I spent the day with a farm-machinery dealer who equips and repairs for spraying contractors. Their crews treat terraces and wet paddies where no tractor can go. They want an unmanned petrol helicopter for crop spraying, with one main rotor and a tail rotor, and expect to take 100 a year.

What they need:

- **Payload:** 30 kg, all of it as spray liquid if possible.
- **Handling:** two people lift it off the truck, so no more than 45 kg empty.
- **Transport:** it travels ready to fill, tanks on, in a space 2.6 m long, 1.05 m wide and 0.85 m high.
- **Spraying:** a swath of at least 4 m and at least 2 l/min in total. It must take the common flat-fan tips in quick caps, which the farms already stock.
- **Flight time:** 15 minutes on one fuelling.
- **Starting:** from its own supply, with nobody reaching under the rotor.
- **Stopping:** the crew must be able to kill the engine at the machine and from a distance, even if the flight computer has hung.
- **Engine failure in the air:** the pilot must still be able to bring it down under control.
- **Landing:** a level touchdown at twice its full weight must not bend anything.
- **Surroundings:** spray chemicals, fuel, dust, and a hose-down every evening.
- **Repair:** the dealer's mechanics change worn parts with hand tools.

On our side, remember that we are a small-series machine shop with some plastics work. We cannot lay up fibre composites, and we cannot mould metal inserts into plastic.

The designer's answer:

**Weight, rotor and engine**

I allow 33 kg for the empty machine, but a count piece by piece runs nearer 38 kg. With 30 kg of payload and 2 kg of fuel I therefore check everything at 70 kg, or 687 N.

A 2.4 m rotor sweeps 4.52 m². Ideal hover power is 687 × √(687 / (2 × 1.2 × 4.52)) = 5.5 kW, or about 8.8 kW at a figure of merit of 0.62. At 1,200 rpm that is 70 N m on the mast. The tail needs about 1.1 kW, and with losses, fan and generator the engine gives about 11 kW. I buy a 150 cc two-stroke flat twin of 12 kW at 8,400 rpm.

A 2.0 m rotor would need 1.2 times the rotor power, over 12 kW at the engine before fan and generator. A 3 m rotor pushes the tail 300 mm aft and the length to 2.64 m, too long for the truck. So 2.4 m stays, with the tail shaft 1,447 mm behind the mast, which leaves 30 mm between the two rotor circles.

**Where the liquid goes**

One 30-litre belly tank between the legs would be about 180 mm deep. With the belly 235 mm up, that leaves some 50 mm over the stubble. I put a tank on each side instead, centred on the mast, so that emptying them does not change the trim fore and aft.

They hold only 15 litres together. Doubling their height brings the caps up to the blades, doubling their length runs into the cylinder bulge, and doubling their width runs over the spray arms' pivots. So a third, flat tank under the belly must take the other 15 litres: half as deep, 90 mm, it leaves some 145 mm over the stubble, but pump, strainer, valve and the slack of the arm hoses must move. Some 0.5 m² of 3.5 mm wall and the fixings add about 2 kg.

The tanks are rotation-moulded HDPE. Since we cannot mould inserts in, the wall closes round blind pockets, and brass inserts are pressed in hot. A sump keys each tank in a 4.76 mm aluminium plate on two tubular rails.

**From 8,400 to 1,200 rpm**

The crank stands upright, so belts and spur gears do the work and no bevel gears are needed at the mast. A single 7:1 gear stage with a 20-tooth pinion needs a wheel over 210 mm across, and my side plates stand 124 mm apart. I split the ratio: an 8M belt from 22 to 44 teeth, then 20 to 70 teeth of module 1.5.

The pinion carries 27 N m, so 1.8 kN on its teeth. Over 16 mm of face that is about 240 MPa at the root, which asks for case-hardened 16MnCr5. At 95 % efficiency the mast could get 90 N m if the tail took nothing; hover asks for 70.

A centrifugal clutch lets the engine idle with the rotor still. Two sprag freewheels of 30 N m each sit in the layshaft pulley; one alone would have almost no margin over 27 N m. The tail drive leaves the layshaft after them, so both rotors keep turning together when the engine stops.

Engine plate and crank plate are joined by four posts into one carrier. Two jack screws draw it forward in 6 mm slots to tension the belt.

For the tail I weigh a shaft with two bevel boxes against a belt. A 15 mm belt with a quarter turn on its way aft wins: it has 1.44 m to twist in, and it needs no further greased gearboxes. Idlers hold it off the wall of the 45 × 1.5 mm boom. The tail rotor turns at 7,140 rpm.

**Blades without composites**

Each main blade is laminated pine, routed to section. At roughly 0.75 kg with its centre 0.68 m out, it pulls 0.75 × 125.7² × 0.68 = 8.1 kN. I do not trust that to wood. A hard-rolled stainless spar runs from the bolt to the tip, and where it narrows behind the root it measures 11.4 × 3.04 mm: 234 MPa if the wood carried nothing. It also forms the leading edge and brings the centre of mass forward to about 32 % of the chord. I would like it further forward, so flutter has to be tested.

The 7075 grips run on needle and thrust bearings on a hardened 15 mm spindle. One M6 screw of class 12.9 holds each grip: blade and grip together pull some 8.5 kN, which on 20.1 mm² is 423 MPa. The hub's 8 mm cross bolt sees 106 N m / 20 mm = 5.3 kN on each shear face, or 105 MPa. Class 12.9 has a proof stress of 970 MPa, but these are steady loads: the screw's preload, and the fatigue of spar, screw and bolt as the blades bend, have to be worked out before release.

Three servos move the swashplate. I estimate 2 N m lasting on each blade, which on the 42 mm pitch arm is 48 N a link, 95 N for both. Each servo gives 2 N m / 25 mm = 80 N rated, so the three give 240 N. The tail servo works through a 60:24 mm lever and has 200 N at the slider.

**Frame, skids and skin**

Two laser-cut 7075 plates, 3.04 mm thick, hold gear case, engine carrier, boom clamps and legs. Gear case and fittings are milled 6061; at 100 a year nothing justifies casting patterns.

The bent legs are 19 mm stainless tube. At twice full weight a rear foot takes 370 N, 179 mm outside its clamp: 66 N m. A 2.5 mm wall gives 139 MPa. A 1 mm wall would give 273 MPa, and annealed 304 yields near 205.

The canopy is two vacuum-formed ASA halves, lined with heat mat beside the exhaust. The tuned pipe runs along the right.

**Wires and hoses**

The harness runs along the left, away from the pipe. The battery sits 505 mm ahead of the mast to balance the tail. Each servo has its own 5 A fuse and 10 A plug. A backup pack feeds the bus if the battery fails.

The stop switch opens the feed of the ignition line, and one switched radio channel pulls that line down, both without the processor. I let that channel rest inactive, so a lost link leaves the engine running: a falling machine seems to me the worse fault. A runaway is no better, so on a lost link the flight computer lands the machine, and a timer free of the processor, started by a second receiver output that drops with the link, must then cut the ignition. Its delay has to be worked out: a hung computer flies on that long.

The stop switch lies under the disc, so the crew also carries a hand-held transmitter, with a receiver of its own in the flight box. That receiver's output lies in the same feed as the stop switch, which also enables the starter. It is open when the master switch is turned on, closes on one key and opens on the other, without the processor. If it hears nothing, it stays as it is. Should it fail open in the air, the engine stops. Should it fail closed, the stop key is dead and the starter no longer blocked, so the flight computer must check before each start that it is open; that check has yet to be worked out.

Liquid runs from both tanks through a strainer, a 3 l/min pump and a valve to four nozzles. The arm hoses have slack under the belly for folding.

**Building and mending it**

The shafts are pressed into their bearings on the bench, then lowered into the gear case at 80 °C. Case, bars and boom clamps go between the side plates, then the welded skids. The engine comes in as a unit on its upper plate, followed by belts, lower plates and battery. Head, boom, tail, boxes and exhaust follow, then the spray plate, canopy, tanks and blades. A canopy half comes off only once its tank is lifted, which costs the mechanic time.

**Against the brief**

- *Payload 30 kg:* not shown. The power sum leaves about 1 kW in hand, but only half of that at 72 kg, once the third tank is on. At 35 °C thinner air takes that half from the engine, and the rotor needs more, so a stronger engine has to be found and a hot day tested. As liquid it is missed: 15 litres.
- *Mass 45 kg:* met on the estimate, 33 to 38 kg, or up to about 40 kg with the third tank; to be weighed.
- *Transport:* met. Length is 2.34 m over the tail rotor's circle, height 0.75 m. With the blades swung back along the boom and the arms folded, it is 0.91 m wide.
- *Spray:* 4 × 0.6 = 2.4 l/min at 3 bar, and still 2 l/min if hoses and drip stops leave only 2.1 bar at the tips, so met by calculation; quick caps, met. The outer nozzles stand 2.19 m apart, and downwash must spread the rest. Swath and drift are to be tested.
- *15 minutes:* about 2.4 litres at 5 kg/h gives some 21 minutes; to be tested.
- *Starting:* met for the start itself by calculation, 7.3 N m × 4 = 29 N m against 23 N m of compression. The master switch, which is turned on beforehand, does lie under the still rotor. The starter therefore stays blocked until that person has stepped clear and freed it with the hand-held transmitter.
- *Stopping:* met by radio while the link holds; missed from afar once it is lost. At the machine it is met. The switch alone would serve only with the engine idling and the rotor still, because it lies 0.4 m from the mast, under the disc. The hand-held transmitter reaches 50 m and cuts the ignition from outside the disc, through its own receiver; one that has failed open shows before the start, because it cannot free the starter, and one that has failed closed calls for the check named above.
- *Engine failure:* the freewheels allow it; the descent is to be tested.
- *Touchdown:* met for the legs on level ground at 139 MPa, or 143 MPa at 72 kg, against 205. For skids, clamps, side plates and boom it is not shown and has to be worked out. Landing on one skid doubles the stress and bends the legs; whether the terraces call for that must be asked of the buyer.
- *Chemicals, dust and hosing:* to be tested, above all the foam gaskets near fuel, the anodised arm tubes and, for dust, the open belts.
- *Hand tools:* to be tested; room round the engine is tight.

Other weak spots remain. The belts have no guards of their own and can take a mechanic's fingers: they need sheet guards, which have to be worked out round the hoses, shafts and tensioners and the engine's way in. The fan's 86 mm eye would take fingers too once the canopy is off, so a stainless grille with 4 mm slots lies over it, 2.4 mm above the blades. It leaves 73 % of the eye open, and the cooling has to be tested with it. The end screws on crank and tail shaft are right-handed and rely on thread locker; they need wedge-locking washers, which the model lacks. The twisted tail belt needs a long run before I trust it.

The model below has no timer, no belt guards and no third tank yet. Timer, guards, locking washers, the receiver's check and the sums still open above hold up its release; the third tank and the stronger engine hold up only the full 30 litres.

design.py (build123d, millimetres) builds the pieces and their assembly, and ends with product, the parts list, where each made piece names the folder of its shop programs. Its other words: bodies: what moves as one, the first standing still; joins: how the copies of a body hold; joints: a tree, each at 0 in the pose drawn; stops: copies that meet at the end of a range; loops: pins that close a linkage; couples: gears, screws, belts and cables; cables: drawn only; order: each copy with the way it comes from, and how far; show: about six seconds of the product at work; carries: the load of its use; yearly: how many are made in a year; spec: the ratings, loads, sizes and flows of such a product; drives: what moves each axis; tools: tool points with their payload; balances: it walks, flies, swims or balances. Part 1 of 6:

FILE: design.py
"""Petrol single-rotor crop-spraying helicopter. x points forward, the right side is -y, the mast stands at x = y = 0."""
import functools
import math
from bisect import bisect

from build123d import *


CLEAR = {3: 3.4, 4: 4.5, 5: 5.5, 6: 6.6, 8: 9}  # clearance holes
PITCH = {3: 0.5, 4: 0.7, 5: 0.8, 6: 1, 8: 1.25}
CORE = {3: 2.5, 4: 3.3, 5: 4.2, 6: 5, 8: 6.8}  # tap drills
LEAD = 0.5  # lead-in chamfer of seats and shaft ends
EDGE_BREAK = 0.3  # on cut edges that a hand or a lead meets
PRESS, SLIP, BEARING_FIT = 0.03, 0.04, 0.01  # interference and play on a diameter; k5 and N7
SEAM, SQUEEZE = 0.15, 0.5  # the gap between the canopy's halves; how far rubber is pressed
SKIN, THIN, SHEET, PLATE, THICK = 0.91, 1.52, 2.28, 3.04, 4.76  # stock sheet
FOAM, FOAM_FITTED = 3, 2  # closed-cell nitrile gaskets, which bear oil and solvents: free and squeezed
BEARINGS = {"688": (8, 10.6, 16, 5), "F6900": (10, 13.8, 22, 6), "6802": (15, 17.9, 24, 5), "6902": (15, 19.2, 28, 7), "6002": (15, 20.4, 32, 9),
            "6003": (17, 22.8, 35, 10), "6904": (20, 25.5, 37, 9), "6004": (20, 27, 42, 12), "6005": (25, 32, 47, 12),
            "6808": (40, 44, 52, 7)}  # bore, inner ring, outside, width
SNAP_RINGS = {15: (14.3, 17.8, 1), 24: (24.8, 21.3, 1.2), 35: (36, 31.4, 1.5), 40: (39, 43.6, 1.5), 52: (53, 48.4, 1.5)}  # shaft or bore: groove, free edge, thickness
SNAP_PLAY, SNAP_ROOM, STAR_RIM = 0.1, 3, 5  # in the groove; what groove and rim add to a seat, and to the swash star's spigot
SHOULDER_BOLTS = {5: (4, 8, 9, 4), 8: (6, 11, 13, 5.5), 10: (8, 13, 16, 7)}  # ISO 7379 shoulder: thread, its length, head, its height

# Canopy
CANOPY_WALL = 1.7
NOSE_X = 680
CANOPY_ROWS = [  # x, half width, belly, spine, widest line, fullness above, fullness below
    (-320, 124, 235, 566, 440, 3.2, 4), (-230, 124, 235, 586, 440, 3.0, 4), (-120, 124, 235, 606, 440, 2.8, 4),
    (20, 124, 235, 613, 436, 2.7, 4), (140, 124, 235, 613, 432, 2.6, 4), (230, 123, 235, 611, 428, 2.5, 4),
    (310, 120, 238, 604, 425, 2.4, 3.8), (400, 111, 282, 586, 424, 2.3, 3.0), (480, 99, 304, 562, 423, 2.2, 2.6),
    (560, 82, 327, 530, 422, 2.1, 2.4), (635, 54, 354, 492, 421, 2, 2.2), (NOSE_X, 0, 420, 420, 420, 2, 2)]
TURRET_TOP, CANOPY_HEM = 665, 268
TURRET = [(680, -72, 66, 55), (560, -236, 146, 96)]  # z, rear, front, half width
BLISTERS = [((275, -42, 414), 180, 98), ((220, -102, 430), 76, 56)]  # centre, half length, radius
CANOPY_EDGE = [(-228, 580, 30), (-300, 549, 22), (-311, 507, 30), (-285, 478, 60), (-185, 418, 200), (150, CANOPY_HEM, 150)]
CANOPY_POSTS = [(-262, 519), (272, 301)]
CANOPY_SEAT = 105  # inner face of the screw dimples
LATCH_X, CHIN_LATCH_X, LATCH_STUD, LATCH_PAD = -208, 520, 10, 2  # the second latch lies under the nose
BREATHER_AT, VENT_HOLE = (112, 64, 594), (158, 64)
LINING, LAP, LAP_Y = 2, 4, (-7, 12)  # thickness of the heat mats and of the lap behind the seam

# Frame
INSIDE = 62  # half the room between the side plates
OUTSIDE = INSIDE + PLATE
BAR = 12
FUEL_BARS, NOSE_BARS = [(-135, 278), (-19, 278)], [(352, 355), (422, 355)]
TRAY_HOLE_Y, TRAY_BEND, TRAY_LIP, BELT_GUARD = 24, 4, 30, 62
FUEL_AT, FUEL_SIZE, FUEL_WALL = (-77, 0, FUEL_BARS[0][1] + BAR / 2 + PLATE), (156, 116, 156), 3
FUEL_BUNG_Z, FUEL_NIPPLES = 125, {"feed": (3.5, -6), "vent": (3.5, 6), "fill": (-7, 0)}
MASTER_AT, FILLER_AT = (-345, 408), (-237, 305)  # on the left side plate, behind the canopy
NOSE_TRAY_Z = NOSE_BARS[0][1] + BAR / 2
BATTERY_X, BATTERY_SIZE = 505, (151, 98, 95)
TERMINAL_AT, FUSE_BLOCK = (-BATTERY_SIZE[0] / 2, 38, 83), (30, 30, 14)  # the plus terminal carries the fuses
UNITS_X, UNITS_Y, UNIT_SIZE = 385, 24, (58, 44, 26)

# Landing gear
SKID_D, SKID_WALL, BOW_WALL, SKID_BEND = 19, 1, 2.5, 60
SKID_Y, LEG_X, LEG_LEAN = 282, (-200, 232), 35
LOOP_X, HEEL = 340, [(-298, 30), (-262, 0)]
NOTCH = 4  # a notched end stops this far from the other tube's axis
BOW_Z = 220
BOW_CORNER = SKID_Y - (BOW_Z - SKID_D / 2) * math.tan(math.radians(LEG_LEAN))
RAIL_D, RAIL_Y, RAIL_Z, RAIL_X = 22, 88, 246, (-240, 256)
LEG_CLAMP_SIZE = (44, 38)
LEG_CLAMP_HOLES, LEG_CAP_HOLES = (-12, 12), (-16, 16)

# Main gearbox
MODULE, PINION_TEETH, GEAR_TEETH, BACKLASH = 1.5, 20, 70, 0.1
LAY_X = MODULE * (PINION_TEETH + GEAR_TEETH) / 2
CASE_Z, CASE_FLOOR, CASE_TOP, DECK_Z, TOWER_TOP = 482, 499, 530, 544, 600
CASE_SCREWS = [(x, z) for x in (-56, 56) for z in (492, 520)]
COVER_HOLES = [(x, y) for x in (-44, 44) for y in (-50, 50)] + [(94, 0)]
COVER_DOWELS, COVER_PLUG = [(-58, -33), (58, -33)], (22, -42)
TOWER_HOLES = [(30 * math.cos(math.radians(a)), 30 * math.sin(math.radians(a))) for a in range(0, 360, 60)]
MAST_Z, MAST_TOP = CASE_FLOOR - 12, 706
GEAR_Z, GEAR_HIGH, GEAR_FACE = CASE_FLOOR + 4, 26, 16
PINION_Z, PINION_PIN_Z = CASE_FLOOR + 2, CASE_FLOOR + 8
LIFT_SHIM, END_FLOAT = 0.5, 0.05  # the shim over the lift bearing is picked for this float
WAVE_HIGH = 1.7  # a wave washer, 3.8 high when free, holds the layshaft down

# Engine, clutch and first stage
ENGINE_X = LAY_X + 145.4  # centres of a 560-8M belt on 22 and 44 teeth
ENGINE_Z, CYLINDER_Z, ENGINE_TOP = 385, 430, 484
FIN_RADIUS, HEAD_Y, PLUG_Y, SENSOR_AT = 41, 126, 146, (46, -28, 398)
ENGINE_HOLES = [(x, y) for x in (-30, 30) for y in (-30, 30)]
ENGINE_PLATE_HOLES = (-42, 42)
DECK_T = 12
CLUTCH_Z, BELL_Z, PULLEY_Z, BELT_PLATE_Z = 352, 345, 309, 290
BELT_PLATE_HOLES, BELT_TAKE_UP = (-12, 12), 6
# Four spigoted posts make one carrier of engine plate and crank plate; two jack screws draw it along its slots to tension the belt.
CARRIER_POSTS, CARRIER_SPIGOT = [(x, y) for x in (-26, 26) for y in (-48, 48)], (8, 5)
JACK_BAR, JACK_Y, BELT_PLATE_HALF = (ENGINE_X + 45, BELT_PLATE_Z + DECK_T / 2), 24, 23
BELL_SPIGOT = 2.5
LAY_Z, LAY_KEY_Z = BELT_PLATE_Z + 3, (PULLEY_Z + BELL_Z) / 2
BELL_HOLES = [(19, 0), (0, 19), (-19, 0), (0, -19)]
MAIN_BELT, TAIL_BELT = (8, 0.686, 1.55, 30), (5, 0.572, 1.2, 15)  # HTD: pitch, land under and back over the pitch line, width
CLUTCH_TEETH, LAY_TEETH, TAIL_DRIVE_TEETH, TAIL_TEETH = 22, 44, 34, 20  # the tail rotor turns 7140 rpm, 162 m/s at its tips
MAIN_GROOVES = {CLUTCH_TEETH: (3.3, 2.68, 11.3, 0.87), LAY_TEETH: (3.6, 2.63, 7, 1.02)}  # ISO 13050 H8M: depth, root radius, flank angle, tip radius
PULLEY_HIGH = BELL_Z - PULLEY_Z
THROTTLE_X, THROTTLE_Y, THROTTLE_Z = 305, -33, 465

# Starter, generator and cooling
STARTER_TEETH, STARTER_WHEEL_TEETH, STARTER_FACE, STARTER_ANGLE, STARTER_D = 20, 80, 8, 31.5, 38
STARTER_AT = Rot(0, 0, STARTER_ANGLE) * Pos(MODULE * (STARTER_TEETH + STARTER_WHEEL_TEETH) / 2, 0, 0)
STARTER_HOLES = [(15, 0), (0, 15), (-15, 0), (0, -15)]
STARTER_FOOT, STARTER_SEAT, STARTER_WALL = 8, 23, 4  # of the bracket, which lies on the shroud's floor
SHROUD_FLOOR = ENGINE_TOP + SKIN
GENERATOR_Z, GENERATOR_HIGH, SPRAG_HIGH, KEYED_HUB = SHROUD_FLOOR + STARTER_FOOT, 22, 16, 10
STUB_SHORT, CRANK_WASHER = 1, 3  # the crank's stubs end inside their last hubs, so that the end screws clamp all that sits on them
SPRAG_Z = GENERATOR_Z + GENERATOR_HIGH
FAN_Z, FAN_D, FAN_EYE, FAN_HIGH = SPRAG_Z + SPRAG_HIGH, 130, 86, 25
SHROUD_X, SHROUD_HALF, SHROUD_ROOF = (-74, 88), 80, FAN_Z + FAN_HIGH + 1.5
SHROUD_HOLES, SHROUD_POST = [(x, y) for x in (-26, 26) for y in (-70, 70)], 70
SHROUD_POST_Z = SHROUD_ROOF - SKIN - SHROUD_POST
COWL_HALF, COWL_HEM, GENERATOR_PORT = FIN_RADIUS + 2, CYLINDER_Z - 20, (62, -50)
COWL_ROOF = [(62, SHROUD_ROOF), (83, SHROUD_ROOF), (HEAD_Y + 3, 448), (HEAD_Y + 3, CYLINDER_Z + 10.5)]  # y, z

# Servos and ball links: standard servo, ears 49.5 x 10
SERVO_MID, SERVO_EARS, SERVO_ROWS = -10.1, (-24.75, 24.75), (-5, 5)
HORN, HORN_TOP = 25, 18
BALL_STAND, BALL_FACE, EYE_LONG = 6, 4.2, 22
SERVO_BALL = HORN_TOP + BALL_STAND
MOUNT_T, MOUNT_AXIS, MOUNT_HIGH, MOUNT_HOLES = 8, 24, 35, (-31, 31)
DRIVE_LINK = 30

# Rotor head
HUB_Z, ROTOR_RADIUS, ROTOR_TURN, BLADE_PITCH = 720, 1200, 3, 5
HUB_HALF, HUB_END, HUB_FOOT = 17, 32, 672
HUB_BOLT_Z, TEETER_PLATE_HOLES = 694, [(-12, 0), (12, 0)]
GRIP_X, BLADE_BOLT, BLADE_ROOT, FORK_HALF = 35, 138, 22, 20.25
FORK_GAP = BLADE_ROOT + 2 * SHEET  # wider than the bearing bore, so that the cheeks are flat
SPINDLE_D, GRIP_BEARINGS, GRIP_THRUST, SPINDLE_END = 15, (0.5, 33.5), 48, 92
GRIP_FLAT, ARM_HOLES, ARM_END = 14.5, (17, 29), 35
PITCH_BALL = (12, -42)
SWASH_Z, SWASH_RING_Z = 634, 650
SWASH_FRONT, SWASH_REAR = 60, (-30, 52)  # balls at 120 degrees
DRIVER_X, DRIVER_Z, SLEEVE_LONG = 44, SWASH_RING_Z + DRIVE_LINK, 29.6
STAY_X, POST_FOOT = SWASH_REAR[0] - HORN + SERVO_MID + MOUNT_HOLES[0], 3  # the fixed scissors
BLADE_ROWS = [(-16, -19, 38, 24, 18), (24, -19, 38, 24, 18), (125, -29, 105, 14, 1), (1030, -29, 105, 12.6, 1), (1052, -22, 98, 11, 1),
              (ROTOR_RADIUS - BLADE_BOLT, -5, 78, 8, 1)]  # from the bolt: x, leading edge, chord, thickness, trailing edge
ROOT_WOOD, ROOT_PLATE, ROOT_BUSH = BLADE_ROOT - 2 * SHEET, (70, 30), 14
ROOT_RIVETS = [(x, y) for x in (30, 56) for y in (-6.5, 6.5)]
SPAR_BACK, SPAR_NOSE, SPAR_SLOT = [(75, 15, 60), (165, -17, 60), (1050, -21)], 0.6, 3.2  # brings the centre of mass to 32 % of the chord

# Boom and tail
BOOM_D, BOOM_WALL, BOOM_Z, BOOM_FRONT = 45, 1.5, 468, -280
TAIL_X = LAY_X - 1514.1  # centres of a 3170-5M belt on 34 and 20 teeth, over its idlers
STRAND, PULLEY_HALF, IDLER_HALF = 11, 10, 9  # four idlers hold the belt's pitch line this far off the boom's axis
TENSIONER_X, TENSIONER_D, TENSIONER_THROW, IDLER_X, IDLER_D = 20, 22, 2.5, 30, 13  # from the mast, from the tail shaft
TENSIONERS = [(TENSIONER_X, side * (STRAND + TAIL_BELT[2] + TENSIONER_D / 2)) for side in (-1, 1)]
IDLERS = [(IDLER_X, side * (STRAND + TAIL_BELT[2] + IDLER_D / 2)) for side in (-1, 1)]
TAIL_DRIVE_PIN_Z = BOOM_Z - PULLEY_HALF - 6
BOOM_CLAMP_X, BOOM_CLAMP_HOLES, BOOM_CLAMP_TOP = (-300, -460), (-7, 7), 28
PINCH_Z, PINCH_HALF = -31, 11
TAIL_HALF, TAIL_WIDE, TAIL_CHEEK, TAIL_SLOT = 24, 23, 18, 11.5  # half the case's height; half its width in front, at the bearings, inside
TAIL_CASE_X, TAIL_SPIGOT, TAIL_CASE_HOLES = (-18, 48), 30, (56, 70)
TAIL_HUB_Y, TAIL_RADIUS, TAIL_TURN, TAIL_PITCH = -80, 217, 16, 7.5
TAIL_GRIP_X, TAIL_BOLT, TAIL_ROOT, TAIL_FORK_GAP, TAIL_FORK_HALF = 10, 46, 8, 16.4, 11.7
TAIL_PLATE, TAIL_BUSH, TAIL_RIVETS = (40, 15, 1.21), 7, [(16, 0), (32, 0)]
TAIL_WOOD = TAIL_ROOT - 2 * TAIL_PLATE[2]
TAIL_BEARINGS, TAIL_THRUST, TAIL_JOURNAL = (0, 12), 17.5, 32.5
TAIL_BALL = (18.5, 16.5)
YOKE_Y = TAIL_HUB_Y + TAIL_BALL[1] * math.sin(math.radians(TAIL_PITCH)) + DRIVE_LINK
SLIDER_Y, SLIDER_HALF, SLIDER_TRAVEL, YOKE_HALF = -33, 17.5, 5.2, 3.5
LEVER_FORK, LEVER_ARM, LEVER_HALF, LEVER_BALL_Z = 24, 60, 4, 34  # the forked lever pushes the slider on its axis
TAIL_MOUNT_AXIS, TAIL_MOUNT_HOLES = 18, (-13, -4)
TAIL_BLADE_ROWS = [(-9.5, -9, 18, 8, 6), (10, -9, 18, 8, 6), (40, -11, 40, 7.5, 1), (56, -11, 40, 5, 1), (160, -11, 40, 5, 1), (168, -8, 35, 4.5, 1),
                   (TAIL_RADIUS - TAIL_BOLT, -3, 26, 3.5, 1)]
GUARD_D, GUARD_BEND, GUARD_TOP, GUARD_LOW = 5, 28, 31, -37.5
ANTENNA_X, ANTENNA_Z, ANTENNA_HOLES = -1198, 530, [(x, y) for x in (-40, 40) for y in (-25, 25)]
GUARD_PATH = [(TAIL_X + TAIL_CASE_X[1], GUARD_TOP), (-1515, GUARD_TOP), (-1688, -335), (-1262, GUARD_LOW), (-1228, GUARD_LOW)]  # x, height over the boom

# Exhaust
PIPE_Y, PIPE_Z, PIPE_WALL = -100, 454, 0.91
HEADER_D, SILENCER_D, STINGER_D = 28, 63.5, 20
REFLECTOR_LAND, REFLECTOR_GRIP = 8, 0.08  # the width of its three lands, and their interference in the silencer
PORT_X, PORT_Y, PORT_HOLES, FITTING = ENGINE_X - 59, 92, (-22, 22), 28
TEE_X = PORT_X - THICK - FITTING
TEE_LEG = 38
COUPLER_X = TEE_X - TEE_LEG - 19
COUPLER_LONG, CROSS_GAP = 36, 4  # the cross pipe's halves grow into this gap inside their coupler
CROSS_HALF = PORT_Y - FITTING
CONE_X, SILENCER_X, SILENCER_END, STINGER_X = -190, -447, -886, (-920, -700)
HEADER_RISE, HEADER_BEND = (20, -70), 70  # the header climbs between these x, and the cone leans out to the silencer
CONE_LEAN = math.degrees(math.atan2(-PIPE_Y - PORT_Y, CONE_X - SILENCER_X))
HANGER_X, HANGER_Z = -482, 408

# Boxes
POWER_X, POWER_Z, POWER_SIZE = -676, 518, (252, 122, 24)
POWER_POSTS = [(x, y) for x in (-108, 108) for y in (-46, 46)]
POWER_CORNER, POWER_COVER_HOLES = 16, [(x, y) for x in (-98, 98) for y in (-53, 53)]
POWER_BOARD, POWER_BOARD_HOLES = (120, 106), [(x, y) for x in (-54, 24) for y in (-47, 47)]
POWER_PLUGS = {"pack": -42.5, "servos": -27.5, "link": -10.3, "master": 3.9, "ignition": 12.8, "valve": 21.7, "pump": 30.8, "battery": 42.9}  # y on the front edge
POWER_LEADS = {"pack": (-32, 7), "servos": (-22, 6.5), "link": (-12, 6.5), "master": (-4, 3), "ignition": (2.5, 3), "valve": (9, 3), "pump": (16, 4),
               "minus": (24, 5), "plus": (32.5, 5)}  # y in the grommet and diameter
POWER_GROMMET, POWER_PORT_Z = (82, 13, 6), 8
BOX_WALL, PANEL_SINK = 2.5, 0.7
PANEL_WALL = BOX_WALL - PANEL_SINK
BOX_RIM, BOX_LIP, BOX_BOSS, BOX_STOP = 6, 1.2, 14, 8  # the gasket's land and the lip round it; the screws' bosses and their stops
BOX_X, BOX_Z, BOX_SIZE, BOX_CORNER = -364, 254, (224, 146, 76), 10
LID_SIZE, LID_NOTCH, LID_HOLES = (*BOX_SIZE[:2], 36), 8, [(x, y) for x in (-103, 103) for y in (-64, 64)]
BOX_BAR, BOX_BAR_Z, BOX_HOLE_Y = 20, 338, 40
BOX_BARS = [(BOX_X + s * (LID_SIZE[0] + BOX_BAR) / 2, BOX_BAR_Z) for s in (-1, 1)]
BOX_SWITCHES, BOX_SOCKET, BOX_PANEL_Z, BOX_AERIAL = (-47, -28), 3, 40, (-70, -55)
BOX_LEADS = {"satellite": 4, "link": 6.5, "servos": 6.5, "tail servo": 4, "left servo": 4, "right servo": 4, "front servo": 4, "throttle servo": 4, "starter": 4}
GLAND_PITCH, GLAND_Z, BOX_VENT = 21, 54, (85, 0)  # a gland for each of these leads in the left wall, and the barometer's vent in the floor
FLIGHT_BOARD, FLIGHT_BOARD_HOLES = (120, 90), [(x, y) for x in (-54, 54) for y in (-39, 39)]
DAMPER_HIGH, DAMPER_BOSS, BOARD_SPACER = 12, 4, 5  # the dampers are 14 high when free
BALLAST_Z = BOX_WALL + DAMPER_HIGH
FLIGHT_BOARD_Z = BALLAST_Z + SHEET + BOARD_SPACER
FLIGHT_PLUGS = {"link": (-42, 27), "servos": (-24, 27), "tail servo": (-9, 27), "left servo": (5, 27), "right servo": (19, 27), "front servo": (33, 27), "throttle servo": (47, 27),
                "starter": (50, 8), "satellite": (-53, 10), "radio": (-53, -9), "remote": (53, -26), "stop": (-42, -36), "spray": (-28, -36), "service": (3, -36)}
PACK_X, PACK_SIZE, RADIO_X = -395, (105, 34, 18), -84
SADDLES, SADDLE_Y = [(213, 312), (110, 302), (-160, 412), (-300, 434)], 80  # the harness runs along the left side, well under the cylinder
BOOM_SADDLES, BOOM_CABLE = (-1100, -860, -660), Vector(0, 33, -10)

# Spray kit
TANK_SIZE, TANK_WALL, TANK_NECK, TANK_SHOULDER = (260, 168, 240), 3.5, 132, 209
NECK_LEAD, NECK_THREAD_Z = 8, 224  # one turn of a trapezoidal thread
TANK_Y, TANK_PLATE_Z = 212, RAIL_Z + RAIL_D / 2
TANK_Z = TANK_PLATE_Z + THICK
SUMP_D, SUMP_DEEP = 58, 5  # drains the tank, and keys it in the plate
TANK_INSERT_Y, TANK_INSERT_Z, TANK_INSERT = 50, (33, 84, 135), (8, 12)
OUTLET_SEAL, OUTLET_NUT = 3 - SQUEEZE, 6
TANK_PLATE_HOLES = [(x, y) for x in (-50, 50) for y in (-RAIL_Y, RAIL_Y)]
BRACKET_X, BRACKET_Z, BRACKET_HOLES = -TANK_SIZE[0] / 2 - 1, TANK_Z + TANK_INSERT_Z[1], [(38, -24), (38, 24)]
BRACKET_BEND = 8
PIVOT, ARM_SWEEP, ARM_RISE = (55, 338), 7, 6
STOP_RADIUS, ARM_FOLD = 23, 90
KNUCKLE_Z, KNUCKLE_HALF, KNUCKLE_HIGH, ARM_DROP = TANK_PLATE_Z - 2, 14, 22, 27
KNUCKLE_WINDOW = [(9, -13, 3.1), (29, -13, 3.1), (27, -30, 3.1)]
ARM_D, ARM_SPAN, ARM_PORT, ARM_SCREW, KNUCKLE_END, NOZZLES = 18, (48, 782), 38, 66, 76, (232, 766)
PUMP_AT, PUMP_HOLES = (75, -138), [(x, y) for x in (-45, 10) for y in (-31, 31)]
STRAINER_AT, VALVE_AT, UNIT_HOLES = (-35, 40), (35, 40), [(-20, -16), (20, 16)]


# ---------------------------------------------------------------- features
UP = (Align.CENTER, Align.CENTER, Align.MIN)
DOWN = (Align.CENTER, Align.CENTER, Align.MAX)
X, Y, Z = Vector(1, 0, 0), Vector(0, 1, 0), Vector(0, 0, 1)
SIDES = (-1, 1)  # right, left


def at(point, way=Z, x=None):
    """The place at point whose z axis is way."""
    return Plane(Vector(point), x_dir=x, z_dir=way).location


def outline(corners):
    """A flat face through corners (u, v) or (u, v, radius)."""
    points, ends, edges = [Vector(c[:2]) for c in corners], [], []
    for corner, before, p, after in zip(corners, points[-1:] + points, points, points[1:] + points):
        a, b = (before - p).normalized(), (after - p).normalized()
        radius, half = sum(corner[2:]), math.radians(a.get_angle(b)) / 2
        ends.append([p + side * (radius / math.tan(half)) for side in (a, b)])
        if radius:
            edges.append(Edge.make_three_point_arc(ends[-1][0], p + (a + b).normalized() * (radius / math.sin(half) - radius), ends[-1][1]))
    edges += [Edge.make_line(a[1], b[0]) for a, b in zip(ends, ends[1:] + ends) if (a[1] - b[0]).length > 1e-6]
    face = Face(Wire.combine(edges, 1e-6)[0])
    return face if face.normal_at().Z > 0 else -face


def oblong(u0, u1, v0, v1, *radius):
    return [(u0, v0, *radius), (u1, v0, *radius), (u1, v1, *radius), (u0, v1, *radius)]


def mirrored(half):
    """The corners of one half, and those of the other across u = 0."""
    return half + [(-c[0], *c[1:]) for c in reversed(half) if c[0]]


def slab(corners, low, high, plane=Plane.XY, mode=Mode.ADD):
    """An outline on plane, extruded from low to high."""
    extrude(plane.offset(low) * outline(corners), high - low, dir=plane.z_dir, mode=mode)


def turned(profile, place=Location(), mode=Mode.ADD):
    """A profile (r, z) revolved about the z axis of place."""
    revolve(place * (Plane.XZ * outline(profile)), place.z_axis, mode=mode)


def boss(places, d, high, mode=Mode.ADD):
    with Locations(*places):
        Cylinder(d / 2, high, align=UP, mode=mode)


def drill(places, d, depth, lead=0):
    """Holes that go down from their places, with a lead-in at the mouth."""
    with Locations(*places):
        Cylinder(d / 2, depth, align=DOWN, mode=Mode.SUBTRACT)
        if lead:
            Cone(d / 2, d / 2 + lead, lead, align=DOWN, mode=Mode.SUBTRACT)


def tap(places, d, depth):
    """Blind threads, drilled three pitches deeper."""
    drill(places, d, depth)
    drill(places, CORE[d], depth + 3 * PITCH[d])


def hexagon(flats, low, high, mode=Mode.ADD):
    slab([(flats / math.sqrt(3) * math.cos(k * math.pi / 3), flats / math.sqrt(3) * math.sin(k * math.pi / 3)) for k in range(6)], low, high, mode=mode)


def on(points, z):
    return [(x, y, z) for x, y in points]


def under(points, z):
    return [at((x, y, z), -Z) for x, y in points]


def flanks(points, half=INSIDE):
    """Places (x, z) on the right and then the left face, looking out."""
    return [at((x, side * half, z), Y * side) for side in SIDES for x, z in points]


def ring(bore, d, high):
    with BuildPart() as part:
        Cylinder(d / 2, high, align=UP)
        Cylinder(bore / 2, high, align=UP, mode=Mode.SUBTRACT)
    return part.part


def bent(path, d, wall=0):
    """Rod or tube along a path."""
    section = Face(Wire.make_circle(d / 2), [Wire.make_circle(d / 2 - wall)] if wall else [])
    sweep(Plane(path @ 0, z_dir=path % 0) * section, path)


def toothed(teeth):
    """The face of a 20 degree involute spur gear with a tooth on +x."""
    pitch = MODULE * teeth / 2
    base, root, tip = pitch * math.cos(math.radians(20)), pitch - 1.25 * MODULE, pitch + MODULE

    def point(tooth, r, side):
        roll, at_pitch = math.acos(min(base / r, 1)), math.radians(20)
        half = (math.pi * MODULE / 2 - BACKLASH) / (2 * pitch) + math.tan(at_pitch) - at_pitch - math.tan(roll) + roll
        turn = 2 * math.pi * tooth / teeth + side * half
        return r * math.cos(turn), r * math.sin(turn)

    edges, foot = [], max(base, root)
    for k in range(teeth):
        for side in SIDES:
            edges.append(Edge.make_three_point_arc(*(point(k, r, side) for r in (foot, (foot + tip) / 2, tip))))
            if foot > root:
                edges.append(Edge.make_line(point(k, root, side), point(k, foot, side)))
        edges += [Edge.make_line(point(k, tip, -1), point(k, tip, 1)), Edge.make_line(point(k, root, 1), point(k + 1, root, -1))]
    return Face(Wire.combine(edges, 1e-6)[0])


def angle_section(long, high, t, radius):
    """Sheet bent square, with its outer corner at the origin."""
    return [(0, 0, radius + t), (long, 0), (long, t), (t, t, radius), (t, high), (0, high)]


def countersink(places, d, depth):
    """Clearance holes that take an ISO 10642 head."""
    drill(places, CLEAR[d], depth, 1.12 * d + 0.02 - CLEAR[d] / 2)


# ---------------------------------------------------------------- standard parts
@functools.cache
def make_cap_screw(d, long):
    head, key = {3: (5.5, 2.5), 4: (7, 3), 5: (8.5, 4), 6: (10, 5), 8: (13, 6)}[d]
    with BuildPart() as screw:
        turned([(0, -long), (0.38 * d, -long), (d / 2, 0.12 * d - long), (d / 2, 0), (head / 2, 0), (head / 2, 0.9 * d), (0.45 * head, d), (0, d)])
        hexagon(key, 0.45 * d, d, Mode.SUBTRACT)
    return screw.part


@functools.cache
def make_button_screw(d, long):
    head, key = {3: (5.7, 2), 4: (7.6, 2.5), 5: (9.5, 3), 6: (10.5, 4), 8: (14, 5)}[d]
    with BuildPart() as screw:
        turned([(0, -long), (0.38 * d, -long), (d / 2, 0.12 * d - long), (d / 2, 0), (head / 2, 0), (head / 2, 0.08 * d),
                (0.42 * head, 0.3 * d), (0.6 * key, 0.55 * d), (0, 0.55 * d)])
        hexagon(key, 0.22 * d, d, Mode.SUBTRACT)
    return screw.part


def make_sunk_screw(d, long):
    with BuildPart() as screw:
        turned([(0, -long), (0.38 * d, -long), (d / 2, 0.12 * d - long), (d / 2, -0.62 * d), (1.12 * d, 0), (0, 0)])
        hexagon(0.625 * d, -d / 2, 0, Mode.SUBTRACT)
    return screw.part


def make_shoulder_bolt(d, long):
    """The origin lies under its head."""
    size, threaded, head, high = SHOULDER_BOLTS[d]
    r, tip = d / 2 - 0.01, -long - threaded
    with BuildPart() as bolt:
        turned([(0, tip), (0.38 * size, tip), (size / 2, tip + 0.12 * size), (size / 2, -long), (r, -long), (r, 0), (head / 2, 0), (head / 2, high, 0.2 * high), (0, high)])
        hexagon(d / 2, 0.4 * high, high, Mode.SUBTRACT)
    return bolt.part


def make_sunk_rivet(d, grip):
    """As set, flush on both sides."""
    half = [(0, grip / 2), (0.8 * d + 0.05, grip / 2), (d / 2, grip / 2 - 0.3 * d - 0.05)]
    with BuildPart() as rivet:
        turned(half + [(r, -z) for r, z in reversed(half)])
    return rivet.part


def make_snap_ring(seat):
    groove, edge, thick = SNAP_RINGS[seat]
    with BuildPart() as clip:
        add(ring(*sorted((groove, edge)), thick))
        slab(oblong(-2, 2, -seat, 0), 0, thick, mode=Mode.SUBTRACT)
    return clip.part


def snap_groove(seat, place):
    """The groove for a snap ring that stands on place."""
    groove, edge, thick = SNAP_RINGS[seat]
    turned(oblong(*sorted((groove / 2, edge / 2)), 0, thick + SNAP_PLAY), place, Mode.SUBTRACT)


def make_wave_washer(bore, d, thick):
    wave = (WAVE_HIGH - thick) / 2
    rims = [Edge.make_spline([(r * math.cos(a), r * math.sin(a), wave + wave * math.cos(3 * a)) for a in map(math.radians, range(0, 360, 10))], periodic=True)
            for r in (bore / 2, d / 2)]
    with BuildPart() as washer:
        extrude(Face.make_surface_from_curves(*rims), thick, dir=Z)
    return washer.part


def make_set_screw(d, long):
    with BuildPart() as screw:
        Cylinder(d / 2, long, align=DOWN)
        hexagon(d / 2, -d / 2, 0, Mode.SUBTRACT)
    return screw.part


@functools.cache
def make_lock_nut(d):
    flats, body, high = {4: (7, 3.2, 5), 5: (8, 4.7, 6.2), 6: (10, 5.2, 7), 8: (13, 6.8, 9.2)}[d]
    with BuildPart() as nut:
        hexagon(flats, 0, body)
        turned([(0, body), (0.47 * flats, body), (0.4 * flats, high), (0, high)])
        drill([(0, 0, high)], d, high)
    return nut.part


def make_dowel(d, long):
    with BuildPart() as pin:
        Cylinder(d / 2, long, align=UP)
        chamfer(pin.edges().filter_by(GeomType.CIRCLE), d / 10)
    return pin.part


def key_outline(wide, long, middle):
    return oblong(-wide / 2, wide / 2, middle - long / 2, middle + long / 2, wide / 2 - 0.01)


def make_key(wide, high, long):
    """DIN 6885 A, upright, its back on x = 0."""
    with BuildPart() as key:
        slab(key_outline(wide, long, 0), 0, high, Plane.YZ)
    return key.part


@functools.cache
def make_inner_ring(size):
    bore, land, _, wide = BEARINGS[size]
    with BuildPart() as inner:
        add(ring(bore, land, wide))
        chamfer(inner.edges().filter_by(GeomType.CIRCLE).group_by(SortBy.RADIUS)[0], 0.3)
    return inner.part


@functools.cache
def make_outer_ring(size):
    _, land, d, wide = BEARINGS[size]
    with BuildPart() as outer:
        Cylinder(d / 2, wide, align=UP)
        chamfer(outer.edges().filter_by(GeomType.CIRCLE), 0.3)
        if size.startswith("F"):
            boss([(0, 0, wide - 1.5)], d + 3, 1.5)
        drill([(0, 0, wide)], land + 0.1, wide)
    return outer.part


def make_shaft_seal(bore, d):
    with BuildPart() as seal:
        turned([(bore / 2 + 1, 7), (d / 2, 7), (d / 2, 0), (d / 2 - 1.5, 0), (d / 2 - 1.5, 5.5), (bore / 2 + 2.5, 5.5), (bore / 2 + 2, 1), (bore / 2, 1), (bore / 2, 2)])
    return seal.part


def make_standoff(long, stud=0):
    with BuildPart() as post:
        hexagon(7, 0, long)
        drill([(0, 0, long)], 4, 12 if stud else long)
        if stud:
            boss([(0, 0, -stud)], 4, stud)
    return post.part


def make_spring_pin(d, long):
    with BuildPart() as pin:
        Cylinder(d / 2, long)
        chamfer(pin.edges().filter_by(GeomType.CIRCLE), d / 10)
        drill([(0, 0, long / 2)], 0.6 * d, long)
    return pin.part


def make_insert(d):
    with BuildPart() as insert:
        turned(oblong(d / 2, (d + 1) / 2, -2 * d, 0))
    return insert.part


def make_gland(lead):
    """M12 x 1.5, screwed down on a lead of that diameter."""
    with BuildPart() as gland:
        hexagon(15, 0, 3.5)
        turned([(0, -8), (6, -8), (6, 5.5), (8.4, 5.5), (8.4, 16), (6, 22), (0, 22)])
        drill([(0, 0, 22)], lead, 30)
    return gland.part


def make_unit(size, radius=3):
    """A potted or shrink-wrapped unit."""
    with BuildPart() as unit:
        Box(*size, align=UP)
        fillet(unit.edges(), radius)
    return unit.part


def make_strap(corners):
    """A webbing strap drawn round a section across x."""
    with BuildPart() as strap:
        inside = outline(corners).outer_wire()
        extrude(Plane.YZ * Face(inside.offset_2d(1.5), [inside]), 10, both=True)
    return strap.part


def tray_load(size, radius):
    """The section of a tray and what stands on it."""
    return mirrored([(size[1] / 2, -PLATE), (size[1] / 2, size[2], radius)])


# ---------------------------------------------------------------- servos and ball links
def make_servo_case():
    with BuildPart() as case:
        slab(oblong(SERVO_MID - 20.2, SERVO_MID + 20.2, -10, 10, 2), -26.7, 10)
        slab(oblong(SERVO_MID - 27.25, SERVO_MID + 27.25, -9, 9, 1), 0, 2.5)
        boss([(0, 0, 10)], 13, 1.6)
        drill([(SERVO_MID + x, y, 2.5) for x in SERVO_EARS for y in SERVO_ROWS], CLEAR[3], 2.5)
        drill([(0, 0, 11.6)], 6, 8)
    return case.part


def make_servo_horn():
    with BuildPart() as horn:
        boss([(0, 0, 3.6)], 5.9, 9)
        slab([(-6, -6.5, 5), (HORN + 4.5, -4, 3.5), (HORN + 4.5, 4, 3.5), (-6, 6.5, 5)], 12, HORN_TOP)
        drill([(HORN, 0, HORN_TOP)], 4, 6)
    return horn.part


def servo_cradle(axis, half):
    """A U round the servo's case, whose axis lies that high over the foot."""
    high = axis + MOUNT_HIGH - MOUNT_AXIS
    slab(mirrored([(half, 0), (half, high), (20.5, high), (20.5, 5, 3.5)]), -MOUNT_T / 2, MOUNT_T / 2)
    drill([(x, axis + y, MOUNT_T / 2) for x in SERVO_EARS for y in SERVO_ROWS], 3, MOUNT_T)


def make_servo_mount():
    with BuildPart() as mount:
        servo_cradle(MOUNT_AXIS, 35)
        drill([at((x, MOUNT_HIGH, 0), Y) for x in MOUNT_HOLES], CLEAR[4], MOUNT_HIGH)
    return mount.part


def make_tail_servo_mount():
    with BuildPart() as mount:
        servo_cradle(TAIL_MOUNT_AXIS, 29)
        drill([at((x, 5, 0), Y) for x in TAIL_MOUNT_HOLES], CLEAR[4], 5)
    return mount.part


def make_link_ball():
    with BuildPart() as ball:
        Sphere(5.5)
        boss([(0, 0, -BALL_STAND)], 7, BALL_STAND)
        split(bisect_by=Plane.XY.offset(BALL_FACE), keep=Keep.BOTTOM)
        drill([(0, 0, BALL_FACE)], 4.1, 12)
    return ball.part


def make_link_eye():
    with BuildPart() as eye:
        Cylinder(8, 4.5)
        turned([(0, 6), (2, 6), (3.75, 11), (3.75, EYE_LONG), (2, EYE_LONG), (2, 10), (0, 10)], at((0, 0, 0), X))
        Sphere(5.53, mode=Mode.SUBTRACT)
    return eye.part


def make_link_sleeve():
    return ring(4.2, 8, SLEEVE_LONG)


def make_drive_link():
    """A ball eye with a cross hole at its other end."""
    with BuildPart() as link:
        Cylinder(8, 4)
        slab(oblong(0, DRIVE_LINK, -2.5, 2.5), -2, 2)
        boss([at((DRIVE_LINK, -2.95, 0), Y)], 8, 5.9)
        drill([at((DRIVE_LINK, 3, 0), Y)], 4 + SLIP, 6)
        Sphere(5.53, mode=Mode.SUBTRACT)
    return link.part


def make_shoulder_screw():
    """4 x 6, M3; the shoulder's foot is the origin."""
    with BuildPart() as screw:
        turned([(0, -5), (1.5, -5), (1.5, 0), (1.98, 0), (1.98, 6), (3.5, 6), (3.5, 9), (0, 9)])
        hexagon(2, 7, 9, Mode.SUBTRACT)
    return screw.part


# ---------------------------------------------------------------- frame
ENGINE_PLATE_SCREWS = [(ENGINE_X + x, ENGINE_Z - DECK_T / 2) for x in ENGINE_PLATE_HOLES]
BELT_PLATE_SCREWS = [(shaft + x, BELT_PLATE_Z + DECK_T / 2) for shaft in (LAY_X, ENGINE_X) for x in BELT_PLATE_HOLES]
BAR_SCREWS = FUEL_BARS + NOSE_BARS + BOX_BARS
BOOM_CLAMP_SCREWS = [(x, BOOM_Z + z) for x in BOOM_CLAMP_X for z in BOOM_CLAMP_HOLES]
LEG_CLAMP_SCREWS = [(leg + x, RAIL_Z) for leg in LEG_X for x in LEG_CLAMP_HOLES]
BRACKET_SCREWS = [(BRACKET_X - x, BRACKET_Z + z) for x, z in BRACKET_HOLES]


def make_side_plate():
    with BuildPart() as plate:
        slab([(-232, 234, 6), (-174, 234, 6), (-150, 266, 15), (180, 266, 15), (206, 234, 6), (258, 234, 6), (296, 300, 20), (360, 338, 30), (436, 344, 8),
              (436, 366, 8), (330, 372, 30), (280, 387, 20), (72, 387, 20), (72, 530, 6), (-75, 530, 10), (-130, 500, 30), (-225, 500, 15), (-252, 532, 9),
              (-274, 532, 9), (-296, 490, 15), (-496, 486, 8), (-496, 326, 6), (-478, 326, 6), (-478, 384, 4), (-458, 384, 4), (-458, 426, 8), (-432, 426, 8),
              (-432, 384, 4), (-250, 384, 6), (-250, 290, 10)], 0, PLATE)
        for window in (oblong(-225, -190, 290, 400, 10), oblong(-135, -15, 300, 420, 14), oblong(20, 150, 318, 368, 12),
                       oblong(-270, -90, 440, 480, 12), oblong(175, 285, 322, 360, 12)):
            slab(window, 0, PLATE, mode=Mode.SUBTRACT)
        drill(on(CASE_SCREWS + BELT_PLATE_SCREWS[:2] + BAR_SCREWS + LEG_CLAMP_SCREWS + BRACKET_SCREWS + CANOPY_POSTS + [JACK_BAR, (HANGER_X, HANGER_Z)], PLATE),
              CLEAR[5], PLATE)
        drill(on([MASTER_AT, FILLER_AT], PLATE), 12.2, PLATE)
        with BuildSketch(), Locations(*ENGINE_PLATE_SCREWS, *BELT_PLATE_SCREWS[2:]):
            SlotCenterToCenter(BELT_TAKE_UP, CLEAR[5])
        extrude(amount=PLATE, mode=Mode.SUBTRACT)
        drill(on(BOOM_CLAMP_SCREWS, PLATE), CLEAR[4], PLATE)
    return plate.part


def make_frame_bar():
    with BuildPart() as bar:
        Box(BAR, 2 * INSIDE, BAR)
        tap(flanks([(0, 0)]), 5, 11)
        drill([(0, side * TRAY_HOLE_Y, BAR / 2) for side in SIDES], 4, BAR)
    return bar.part


def make_box_bar():
    with BuildPart() as bar:
        Box(BOX_BAR, 2 * INSIDE, BAR)
        tap(flanks([(0, 0)]), 5, 11)
        drill([at((BOX_BAR / 2, side * BOX_HOLE_Y, 0), X) for side in SIDES], CLEAR[4], BOX_BAR)
    return bar.part


def make_jack_bar():
    with BuildPart() as bar:
        Box(BAR, 2 * INSIDE, BAR)
        tap(flanks([(0, 0)]), 5, 11)
        drill([at((BAR / 2, side * JACK_Y, 0), X) for side in SIDES], CLEAR[5], BAR)
    return bar.part


def tray_holes(bars, middle=0):
    return [(x - middle, side * TRAY_HOLE_Y) for x, _ in bars for side in SIDES]


def make_fuel_tray():
    """Its lips stop the tank fore and aft; the front one guards it from the main belt."""
    room = FUEL_SIZE[0] / 2 + 0.5
    end, outer = room + PLATE, TRAY_BEND + PLATE
    with BuildPart() as tray:
        slab([(-end, 0, outer), (end, 0, outer), (end, BELT_GUARD), (room, BELT_GUARD), (room, PLATE, TRAY_BEND), (-room, PLATE, TRAY_BEND), (-room, TRAY_LIP), (-end, TRAY_LIP)],
             -FUEL_SIZE[1] / 2, FUEL_SIZE[1] / 2, Plane.XZ)
        countersink(on(tray_holes(FUEL_BARS, FUEL_AT[0]), PLATE), 4, PLATE)
        for side in SIDES:
            slab(oblong(side * 31 - 16, side * 31 + 16, -36, 36, 10), 0, PLATE, mode=Mode.SUBTRACT)
    return tray.part


def make_battery():
    with BuildPart() as battery:
        add(make_unit(BATTERY_SIZE))
        tap([at(TERMINAL_AT, -X)], 5, 13)
    return battery.part


def make_fuse_block():
    """The origin lies on the battery's terminal."""
    with BuildPart() as block:
        add(Pos(-7, -7, 0) * make_unit(FUSE_BLOCK, 2))
        drill([(0, 0, FUSE_BLOCK[2])], CLEAR[5], FUSE_BLOCK[2])
    return block.part


def make_nose_tray():
    """A lip stops the battery in front, and two bushes on the tray's screws behind."""
    end = BATTERY_SIZE[0] / 2 + 0.8 + PLATE
    with BuildPart() as tray:
        slab([(end - c[0], *c[1:]) for c in angle_section(end + 163, TRAY_LIP, PLATE, TRAY_BEND)], -BATTERY_SIZE[1] / 2, BATTERY_SIZE[1] / 2, Plane.XZ)
        drill(on(tray_holes(NOSE_BARS, BATTERY_X), PLATE), CLEAR[4], PLATE)
        drill(on([(-40, 0), (34, 0)], PLATE), 44, PLATE)
    return tray.part


def fuel_body(wall=0):
    with BuildPart() as body:
        with Locations((0, 0, wall)):
            Box(*(size - 2 * wall for size in FUEL_SIZE), align=UP)
        fillet(body.edges(), 18 - wall)
    return body.part


def make_fuel_tank():
    with BuildPart() as tank:
        add(fuel_body())
        add(fuel_body(FUEL_WALL), mode=Mode.SUBTRACT)
        drill([at((-FUEL_SIZE[0] / 2, 0, FUEL_BUNG_Z), -X)], 22, 2 * FUEL_WALL)
    return tank.part


def make_fuel_bung():
    """An expanding stopper with three tubes through it."""
    with BuildPart() as bung:
        turned([(0, -10), (11, -10), (12, -6), (11.5, 0), (14, 0), (14, 3), (0, 3)])
        boss(on(FUEL_NIPPLES.values(), -18), 5, 31)
        drill(on(FUEL_NIPPLES.values(), 13), 3, 31)
    return bung.part


def make_fuel_filler():
    """A self-closing coupling in a panel, with a barb behind."""
    with BuildPart() as filler:
        turned([(1.5, -26), (2.5, -26), (2.5, -16), (8, -16), (8, -PLATE), (6, -PLATE), (6, 6), (3, 6), (3, 0), (1.5, 0)])
    return filler.part


def make_canopy_post():
    long = CANOPY_SEAT - OUTSIDE
    with BuildPart() as post:
        turned([(0, 0), (6 - LEAD, 0), (6, LEAD), (6, long - LEAD), (6 - LEAD, long), (0, long)])
        tap([(0, 0, long), at((0, 0, 0), -Z)], 5, 11)
    return post.part


# ---------------------------------------------------------------- landing gear
def skid_path():
    with BuildLine() as path:
        FilletPolyline(*HEEL, (LOOP_X, 0), radius=SKID_BEND)
        ThreePointArc((LOOP_X, 0), (LOOP_X + SKID_BEND, SKID_BEND), (LOOP_X, 2 * SKID_BEND))
        Line((LOOP_X, 2 * SKID_BEND), (LEG_X[1] + NOTCH, 2 * SKID_BEND))
    return path.wire()


def make_skid():
    """Flat, in the plane of the legs; y runs up them."""
    with BuildPart() as skid:
        bent(skid_path(), SKID_D, SKID_WALL)
        drill([at((LEG_X[1], 2 * SKID_BEND + SKID_D, 0), Y)], SKID_D + 0.05, 2 * SKID_D)
    return skid.part


def bow_path():
    drop, lean = BOW_Z - SKID_D / 2, math.radians(LEG_LEAN)
    foot = (SKID_Y - NOTCH * math.sin(lean), NOTCH * math.cos(lean) - drop)
    with BuildLine() as path:
        FilletPolyline((-foot[0], foot[1]), (-BOW_CORNER, 0), (BOW_CORNER, 0), foot, radius=SKID_BEND)
    return path.wire()


def make_bow():
    """Two legs and their cross tube, flat."""
    with BuildPart() as bow:
        bent(bow_path(), SKID_D, BOW_WALL)
        drill([(side * SKID_Y, SKID_D / 2 - BOW_Z, SKID_D) for side in SIDES], SKID_D + 0.05, 2 * SKID_D)
    return bow.part


def make_tube_plug(bore, d):
    with BuildPart() as plug:
        turned([(0, -12), (bore / 2 - 1, -12), (bore / 2, -10), (bore / 2, 0), (d / 2, 0), (d / 2, 3, 2), (0, 3)])
    return plug.part


def make_leg_clamp():
    """The origin lies on the bow's axis, in the face against the side plate; y points out."""
    long, wide = LEG_CLAMP_SIZE
    rail = (RAIL_Y - OUTSIDE, RAIL_Z - BOW_Z)
    with BuildPart() as clamp:
        slab([(0, 0), (wide, 0), (wide, 42, 15), (0, 42, 8)], -long / 2, long / 2, Plane.YZ)
        drill([at((long / 2, *rail), X)], RAIL_D + 0.1, long, LEAD)
        drill([at((0, wide, 0), Y)], SKID_D, wide)
        drill([at((x, 0, rail[1]), -Y) for x in LEG_CLAMP_HOLES], 5, rail[0])
        drill([(0, rail[0], 42), at((0, wide, rail[1]), Y)], 4, 10)
        tap(under([(x, wide / 2) for x in LEG_CAP_HOLES], 0), 4, 9)
    return clamp.part


def make_leg_cap():
    long, wide = LEG_CLAMP_SIZE
    with BuildPart() as cap:
        slab(mirrored([(long / 2, -13, 2), (long / 2, -0.6)]), -wide, 0, Plane.XZ)
        drill([at((0, wide, 0), Y)], SKID_D, wide)
        drill(on([(x, wide / 2) for x in LEG_CAP_HOLES], 0), CLEAR[4], 13)
    return cap.part


def make_rail():
    with BuildPart() as rail:
        boss([at((RAIL_X[0], 0, 0), X)], RAIL_D, RAIL_X[1] - RAIL_X[0])
        drill([at((RAIL_X[1], 0, 0), X)], RAIL_D - 4, RAIL_X[1] - RAIL_X[0])
        drill([(x, 0, RAIL_D) for x, y in TANK_PLATE_HOLES if y > 0], CLEAR[5], 2 * RAIL_D)
        drill([at((x, RAIL_D, 0), Y) for x in LEG_X], CLEAR[4], 2 * RAIL_D)
    return rail.part

# ---------------------------------------------------------------- main gearbox
def make_gear_case():
    high, floor = CASE_TOP - CASE_Z, CASE_FLOOR - CASE_Z
    with BuildPart() as case:
        slab([(-66, -INSIDE, 4), (66, -INSIDE, 4), (66, -34, 10), (102, -16, 10), (102, 16, 10), (66, 34, 10), (66, INSIDE, 4), (-66, INSIDE, 4)], 0, high)
        drill([(0, 0, high)], 112, high - floor)
        drill([(LAY_X, 0, high)], 42, high - floor)
        drill([(0, 0, floor)], 47 - BEARING_FIT, 12, LEAD)  # 6005
        drill([(0, 0, floor)], 40, 14)
        drill([(LAY_X, 0, floor)], 37 - BEARING_FIT, 9, LEAD)  # 6904
        drill([(LAY_X, 0, floor)], 30, floor)  # seal 20 x 30
        tap(under([(x + TENSIONER_THROW, y) for x, y in TENSIONERS], 0), 5, 11)
        tap(on(COVER_HOLES, high), 5, 13)
        drill(on(COVER_DOWELS, high), 3.98, 8)
        tap(flanks([(x, z - CASE_Z) for x, z in CASE_SCREWS]), 5, 11)
    return case.part


def make_gear_cover():
    """Closes the case and carries the three swash servos."""
    high = DECK_Z - CASE_TOP
    with BuildPart() as cover:
        slab([(-103, -31, 6), (-74, -31, 10), (-54, -61, 8), (54, -61, 8), (70, -32, 10), (102, -16, 10), (108, 14, 10), (134, 18, 6), (134, 38, 6), (68, 38, 10),
              (54, 61, 8), (-54, 61, 8), (-74, 31, 10), (-103, 31, 6)], 0, high)
        slab(oblong(-95, -68, -16, 16, 8), 0, high, mode=Mode.SUBTRACT)
        drill(under([(0, 0)], 0), 50, high)
        drill(under([(LAY_X, 0)], 0), 35 + SLIP / 2, 10 + WAVE_HIGH, LEAD)  # 6003, sliding under its wave washer
        drill(on(COVER_HOLES, high), CLEAR[5], high)
        drill(on(COVER_DOWELS, high), 4.03, high)
        drill(on(TOWER_HOLES, high), 5, high)
        drill(on([COVER_PLUG], high), 10, high)  # M10 x 1, for the fluid grease
        drill([(p.position.X, p.position.Y, high) for p in MOUNT_SCREWS[:6]], 4, high)
    return cover.part


def make_mast_tower():
    high, deck, seat = TOWER_TOP - CASE_TOP, DECK_Z - CASE_TOP, (42 - BEARING_FIT) / 2
    lift = 10 + LIFT_SHIM + END_FLOAT
    with BuildPart() as tower:
        turned([(21.3, 0), (25 - LEAD, 0), (25 - SLIP / 2, LEAD), (25 - SLIP / 2, deck), (35, deck), (35, deck + 6), (25, deck + 6), (25, high - LEAD), (25 - LEAD, high),
                (seat + LEAD, high), (seat, high - LEAD), (seat, high - 19), (16, high - 19), (16, lift), (21.3, lift)])  # 51105 below, 6004 and seal above
        drill(on(TOWER_HOLES, deck + 6), CLEAR[5], 6)
    return tower.part


def make_mast():
    """The swash ball slides on its upper end; its step stays clear of the top bearing."""
    collar, step, top = GEAR_Z - MAST_Z, TOWER_TOP - 19.5 - MAST_Z, MAST_TOP - MAST_Z
    r, seat, slide = (25 + BEARING_FIT) / 2, TOWER_TOP - 11 - MAST_Z, (20 - SLIP) / 2
    with BuildPart() as mast:
        turned([(0, 0), (r - LEAD, 0), (r, LEAD), (r, 12), (16, 12), (16, collar), (r, collar), (r, step - LEAD), (r - LEAD, step), (10, step),
                (10, seat), (slide, seat), (slide, top - 1), (9, top), (0, top)])
        slab(key_outline(8, 20, collar + GEAR_HIGH / 2), 8.5, 14, Plane.YZ, Mode.SUBTRACT)
        drill([at((0, 10, HUB_BOLT_Z - MAST_Z), Y)], 8, 20)
    return mast.part


def gear_blank():
    tip, rim = MODULE * (GEAR_TEETH / 2 + 1), GEAR_HIGH - GEAR_FACE
    return [(12.5, 1), (13.5, 0), (21, 0), (21, rim), (tip, rim), (tip, GEAR_HIGH), (12.5 + LEAD, GEAR_HIGH), (12.5, GEAR_HIGH - LEAD)]


def make_main_gear():
    with BuildPart() as gear:
        extrude(Pos(0, 0, GEAR_HIGH - GEAR_FACE) * toothed(GEAR_TEETH), GEAR_FACE, dir=Z)
        drill([(0, 0, GEAR_HIGH)], 60, GEAR_HIGH)
        turned([(min(r, 30), z) for r, z in gear_blank()])
        slab(oblong(0, 15.8, -4, 4), 0, GEAR_HIGH, mode=Mode.SUBTRACT)  # key 8 x 7
        drill([Pos(0, 0, GEAR_HIGH) * p for p in PolarLocations(34, 8)], 20, GEAR_FACE)
    return gear.part


def pinion_blank():
    tip, high = MODULE * (PINION_TEETH / 2 + 1), CASE_TOP - PINION_Z
    return [(9, LEAD), (9 + LEAD, 0), (12, 0), (12.5, LEAD), (12.5, 11), (tip, 11), (tip, high - 0.7), (11, high - 0.7), (11, high), (9 + LEAD, high), (9, high - LEAD)]


def make_pinion():
    (_, low), (_, high) = pinion_blank()[5:7]
    with BuildPart() as pinion:
        extrude(Pos(0, 0, low) * toothed(PINION_TEETH), high - low, dir=Z)
        drill([(0, 0, high)], 24, high)
        turned(list(dict.fromkeys((min(r, 12.5), z) for r, z in pinion_blank())))
        drill([at((0, 15, PINION_PIN_Z - PINION_Z), Y)], 5, 30)
    return pinion.part


def make_layshaft():
    """Stepped down both ways from its collar, so that each part passes freely to its own seat and shoulder."""
    foot, sprag, hub, seal, seat = ((d + fit) / 2 for d, fit in ((15, BEARING_FIT), (17, BEARING_FIT), (18, -SLIP / 2), (20, -SLIP), (20, BEARING_FIT)))
    plate, pulley, case, top = BELT_PLATE_Z + DECK_T, BOOM_Z + PULLEY_HALF, CASE_FLOOR - 9, CASE_TOP + 10
    profile = [(0, LAY_Z), (foot - LEAD, LAY_Z), (foot, LAY_Z + LEAD), (foot, plate), (sprag, plate), (sprag, BELL_Z), (hub, BELL_Z),  # 6002, two CSK17
               (hub, pulley), (9.5, pulley), (seal, pulley + 1), (seal, case), (seat, case), (seat, CASE_FLOOR), (12, CASE_FLOOR),  # tail pulley, seal, 6904
               (12, PINION_Z), (hub, PINION_Z), (hub, CASE_TOP - LEAD), (sprag, CASE_TOP - LEAD), (sprag, top - LEAD), (sprag - LEAD, top), (0, top)]  # pinion, 6003
    with BuildPart() as shaft:
        turned([(r, z - LAY_Z) for r, z in profile])
        slab(key_outline(5, 34, LAY_KEY_Z - LAY_Z), 6.6, 10, Plane.YZ, Mode.SUBTRACT)  # key 5 x 3
        drill([at((0, 10, z - LAY_Z), Y) for z in (PINION_PIN_Z, TAIL_DRIVE_PIN_Z)], 5, 20)
    return shaft.part


def pitch_radius(belt, teeth):
    return belt[0] * teeth / (2 * math.pi)


def pulley_rim(belt, teeth, low, high, flanged=True):
    """The grooved rim of an HTD pulley."""
    r = pitch_radius(belt, teeth) - belt[1]
    boss([(0, 0, low)], 2 * r, high - low)
    drill([Pos(0, 0, high) * p for p in PolarLocations(r - 0.1 * belt[0], teeth)], 0.62 * belt[0], high - low)
    if flanged:
        boss([(0, 0, low), (0, 0, high - 1.5)], 2 * r + 6, 1.5)


def pulley_blank(teeth, bore, seat, deep, lead):
    """A drum for the main belt, with a seat in each end."""
    end = [(bore / 2, deep), (seat / 2, deep), (seat / 2, lead), (seat / 2 + lead, 0), (pitch_radius(MAIN_BELT, teeth) - MAIN_BELT[1], 0)]
    return end + [(r, PULLEY_HIGH - z) for r, z in reversed(end)]


LAY_PULLEY = (LAY_TEETH, 36, 40 - PRESS, 12, LEAD)  # two CSK17PP
CLUTCH_PULLEY = (CLUTCH_TEETH, 24, 28 - BEARING_FIT, 7 + BELL_SPIGOT, EDGE_BREAK)  # two 6902
PULLEY_KEYWAY, LAY_WINDOW = oblong(-21.1, -17, -1, 1), 22  # key 2 x 2


def main_pulley(teeth, *hub):
    turned(pulley_blank(teeth, *hub))
    deep, root, flank, tip = MAIN_GROOVES[teeth]
    r, slope = pitch_radius(MAIN_BELT, teeth) - MAIN_BELT[1], math.radians(flank)
    apex = r - deep + root - root / math.sin(slope)
    half = (r + 1 - apex) * math.tan(slope)
    groove = outline([(apex, 0, root), (r + 1, -half), (r + 1, half)])
    with BuildSketch(mode=Mode.PRIVATE) as rim:
        Circle(r)
        with PolarLocations(0, teeth):
            add(groove, mode=Mode.SUBTRACT)
        fillet(rim.vertices().group_by(SortBy.DISTANCE)[-1], tip)
    extrude(rim.sketch, PULLEY_HIGH, dir=Z, mode=Mode.INTERSECT)


def make_lay_pulley():
    with BuildPart() as pulley:
        main_pulley(*LAY_PULLEY)
        slab(PULLEY_KEYWAY, 0, PULLEY_HIGH, mode=Mode.SUBTRACT)
        drill([Pos(0, 0, PULLEY_HIGH) * p for p in PolarLocations(36, 6, 30)], LAY_WINDOW, PULLEY_HIGH)
    return pulley.part


def make_freewheel():
    with BuildPart() as wheel:
        add(ring(17, 40, 12))
        slab(oblong(0, 9.7, -2.5, 2.5), 0, 12, mode=Mode.SUBTRACT)
        slab(oblong(-21, -19, -1, 1), 0, 12, mode=Mode.SUBTRACT)
    return wheel.part


def make_lay_collar():
    return ring(17.1, 22, PULLEY_Z - BELT_PLATE_Z - DECK_T)


def make_clutch_pulley():
    """The bell is its upper flange; the lower one is screwed on after the belt."""
    with BuildPart() as pulley:
        main_pulley(*CLUTCH_PULLEY)
        tap(on(BELL_HOLES, PULLEY_HIGH) + under(BELL_HOLES, 0), 4, 11)
    return pulley.part


def make_pulley_flange():
    with BuildPart() as flange:
        add(ring(26, 62, THIN))
        drill(on(BELL_HOLES, THIN), 4.2, THIN)
    return flange.part


def make_tail_drive_pulley():
    pin = TAIL_DRIVE_PIN_Z - BOOM_Z
    with BuildPart() as pulley:
        pulley_rim(TAIL_BELT, TAIL_DRIVE_TEETH, -PULLEY_HALF, PULLEY_HALF)
        boss([(0, 0, pin - 6)], 26, 12)
        drill([(0, 0, PULLEY_HALF)], 18, 2 * PULLEY_HALF + 12)
        drill([at((0, 15, pin), Y)], 5, 30)
    return pulley.part
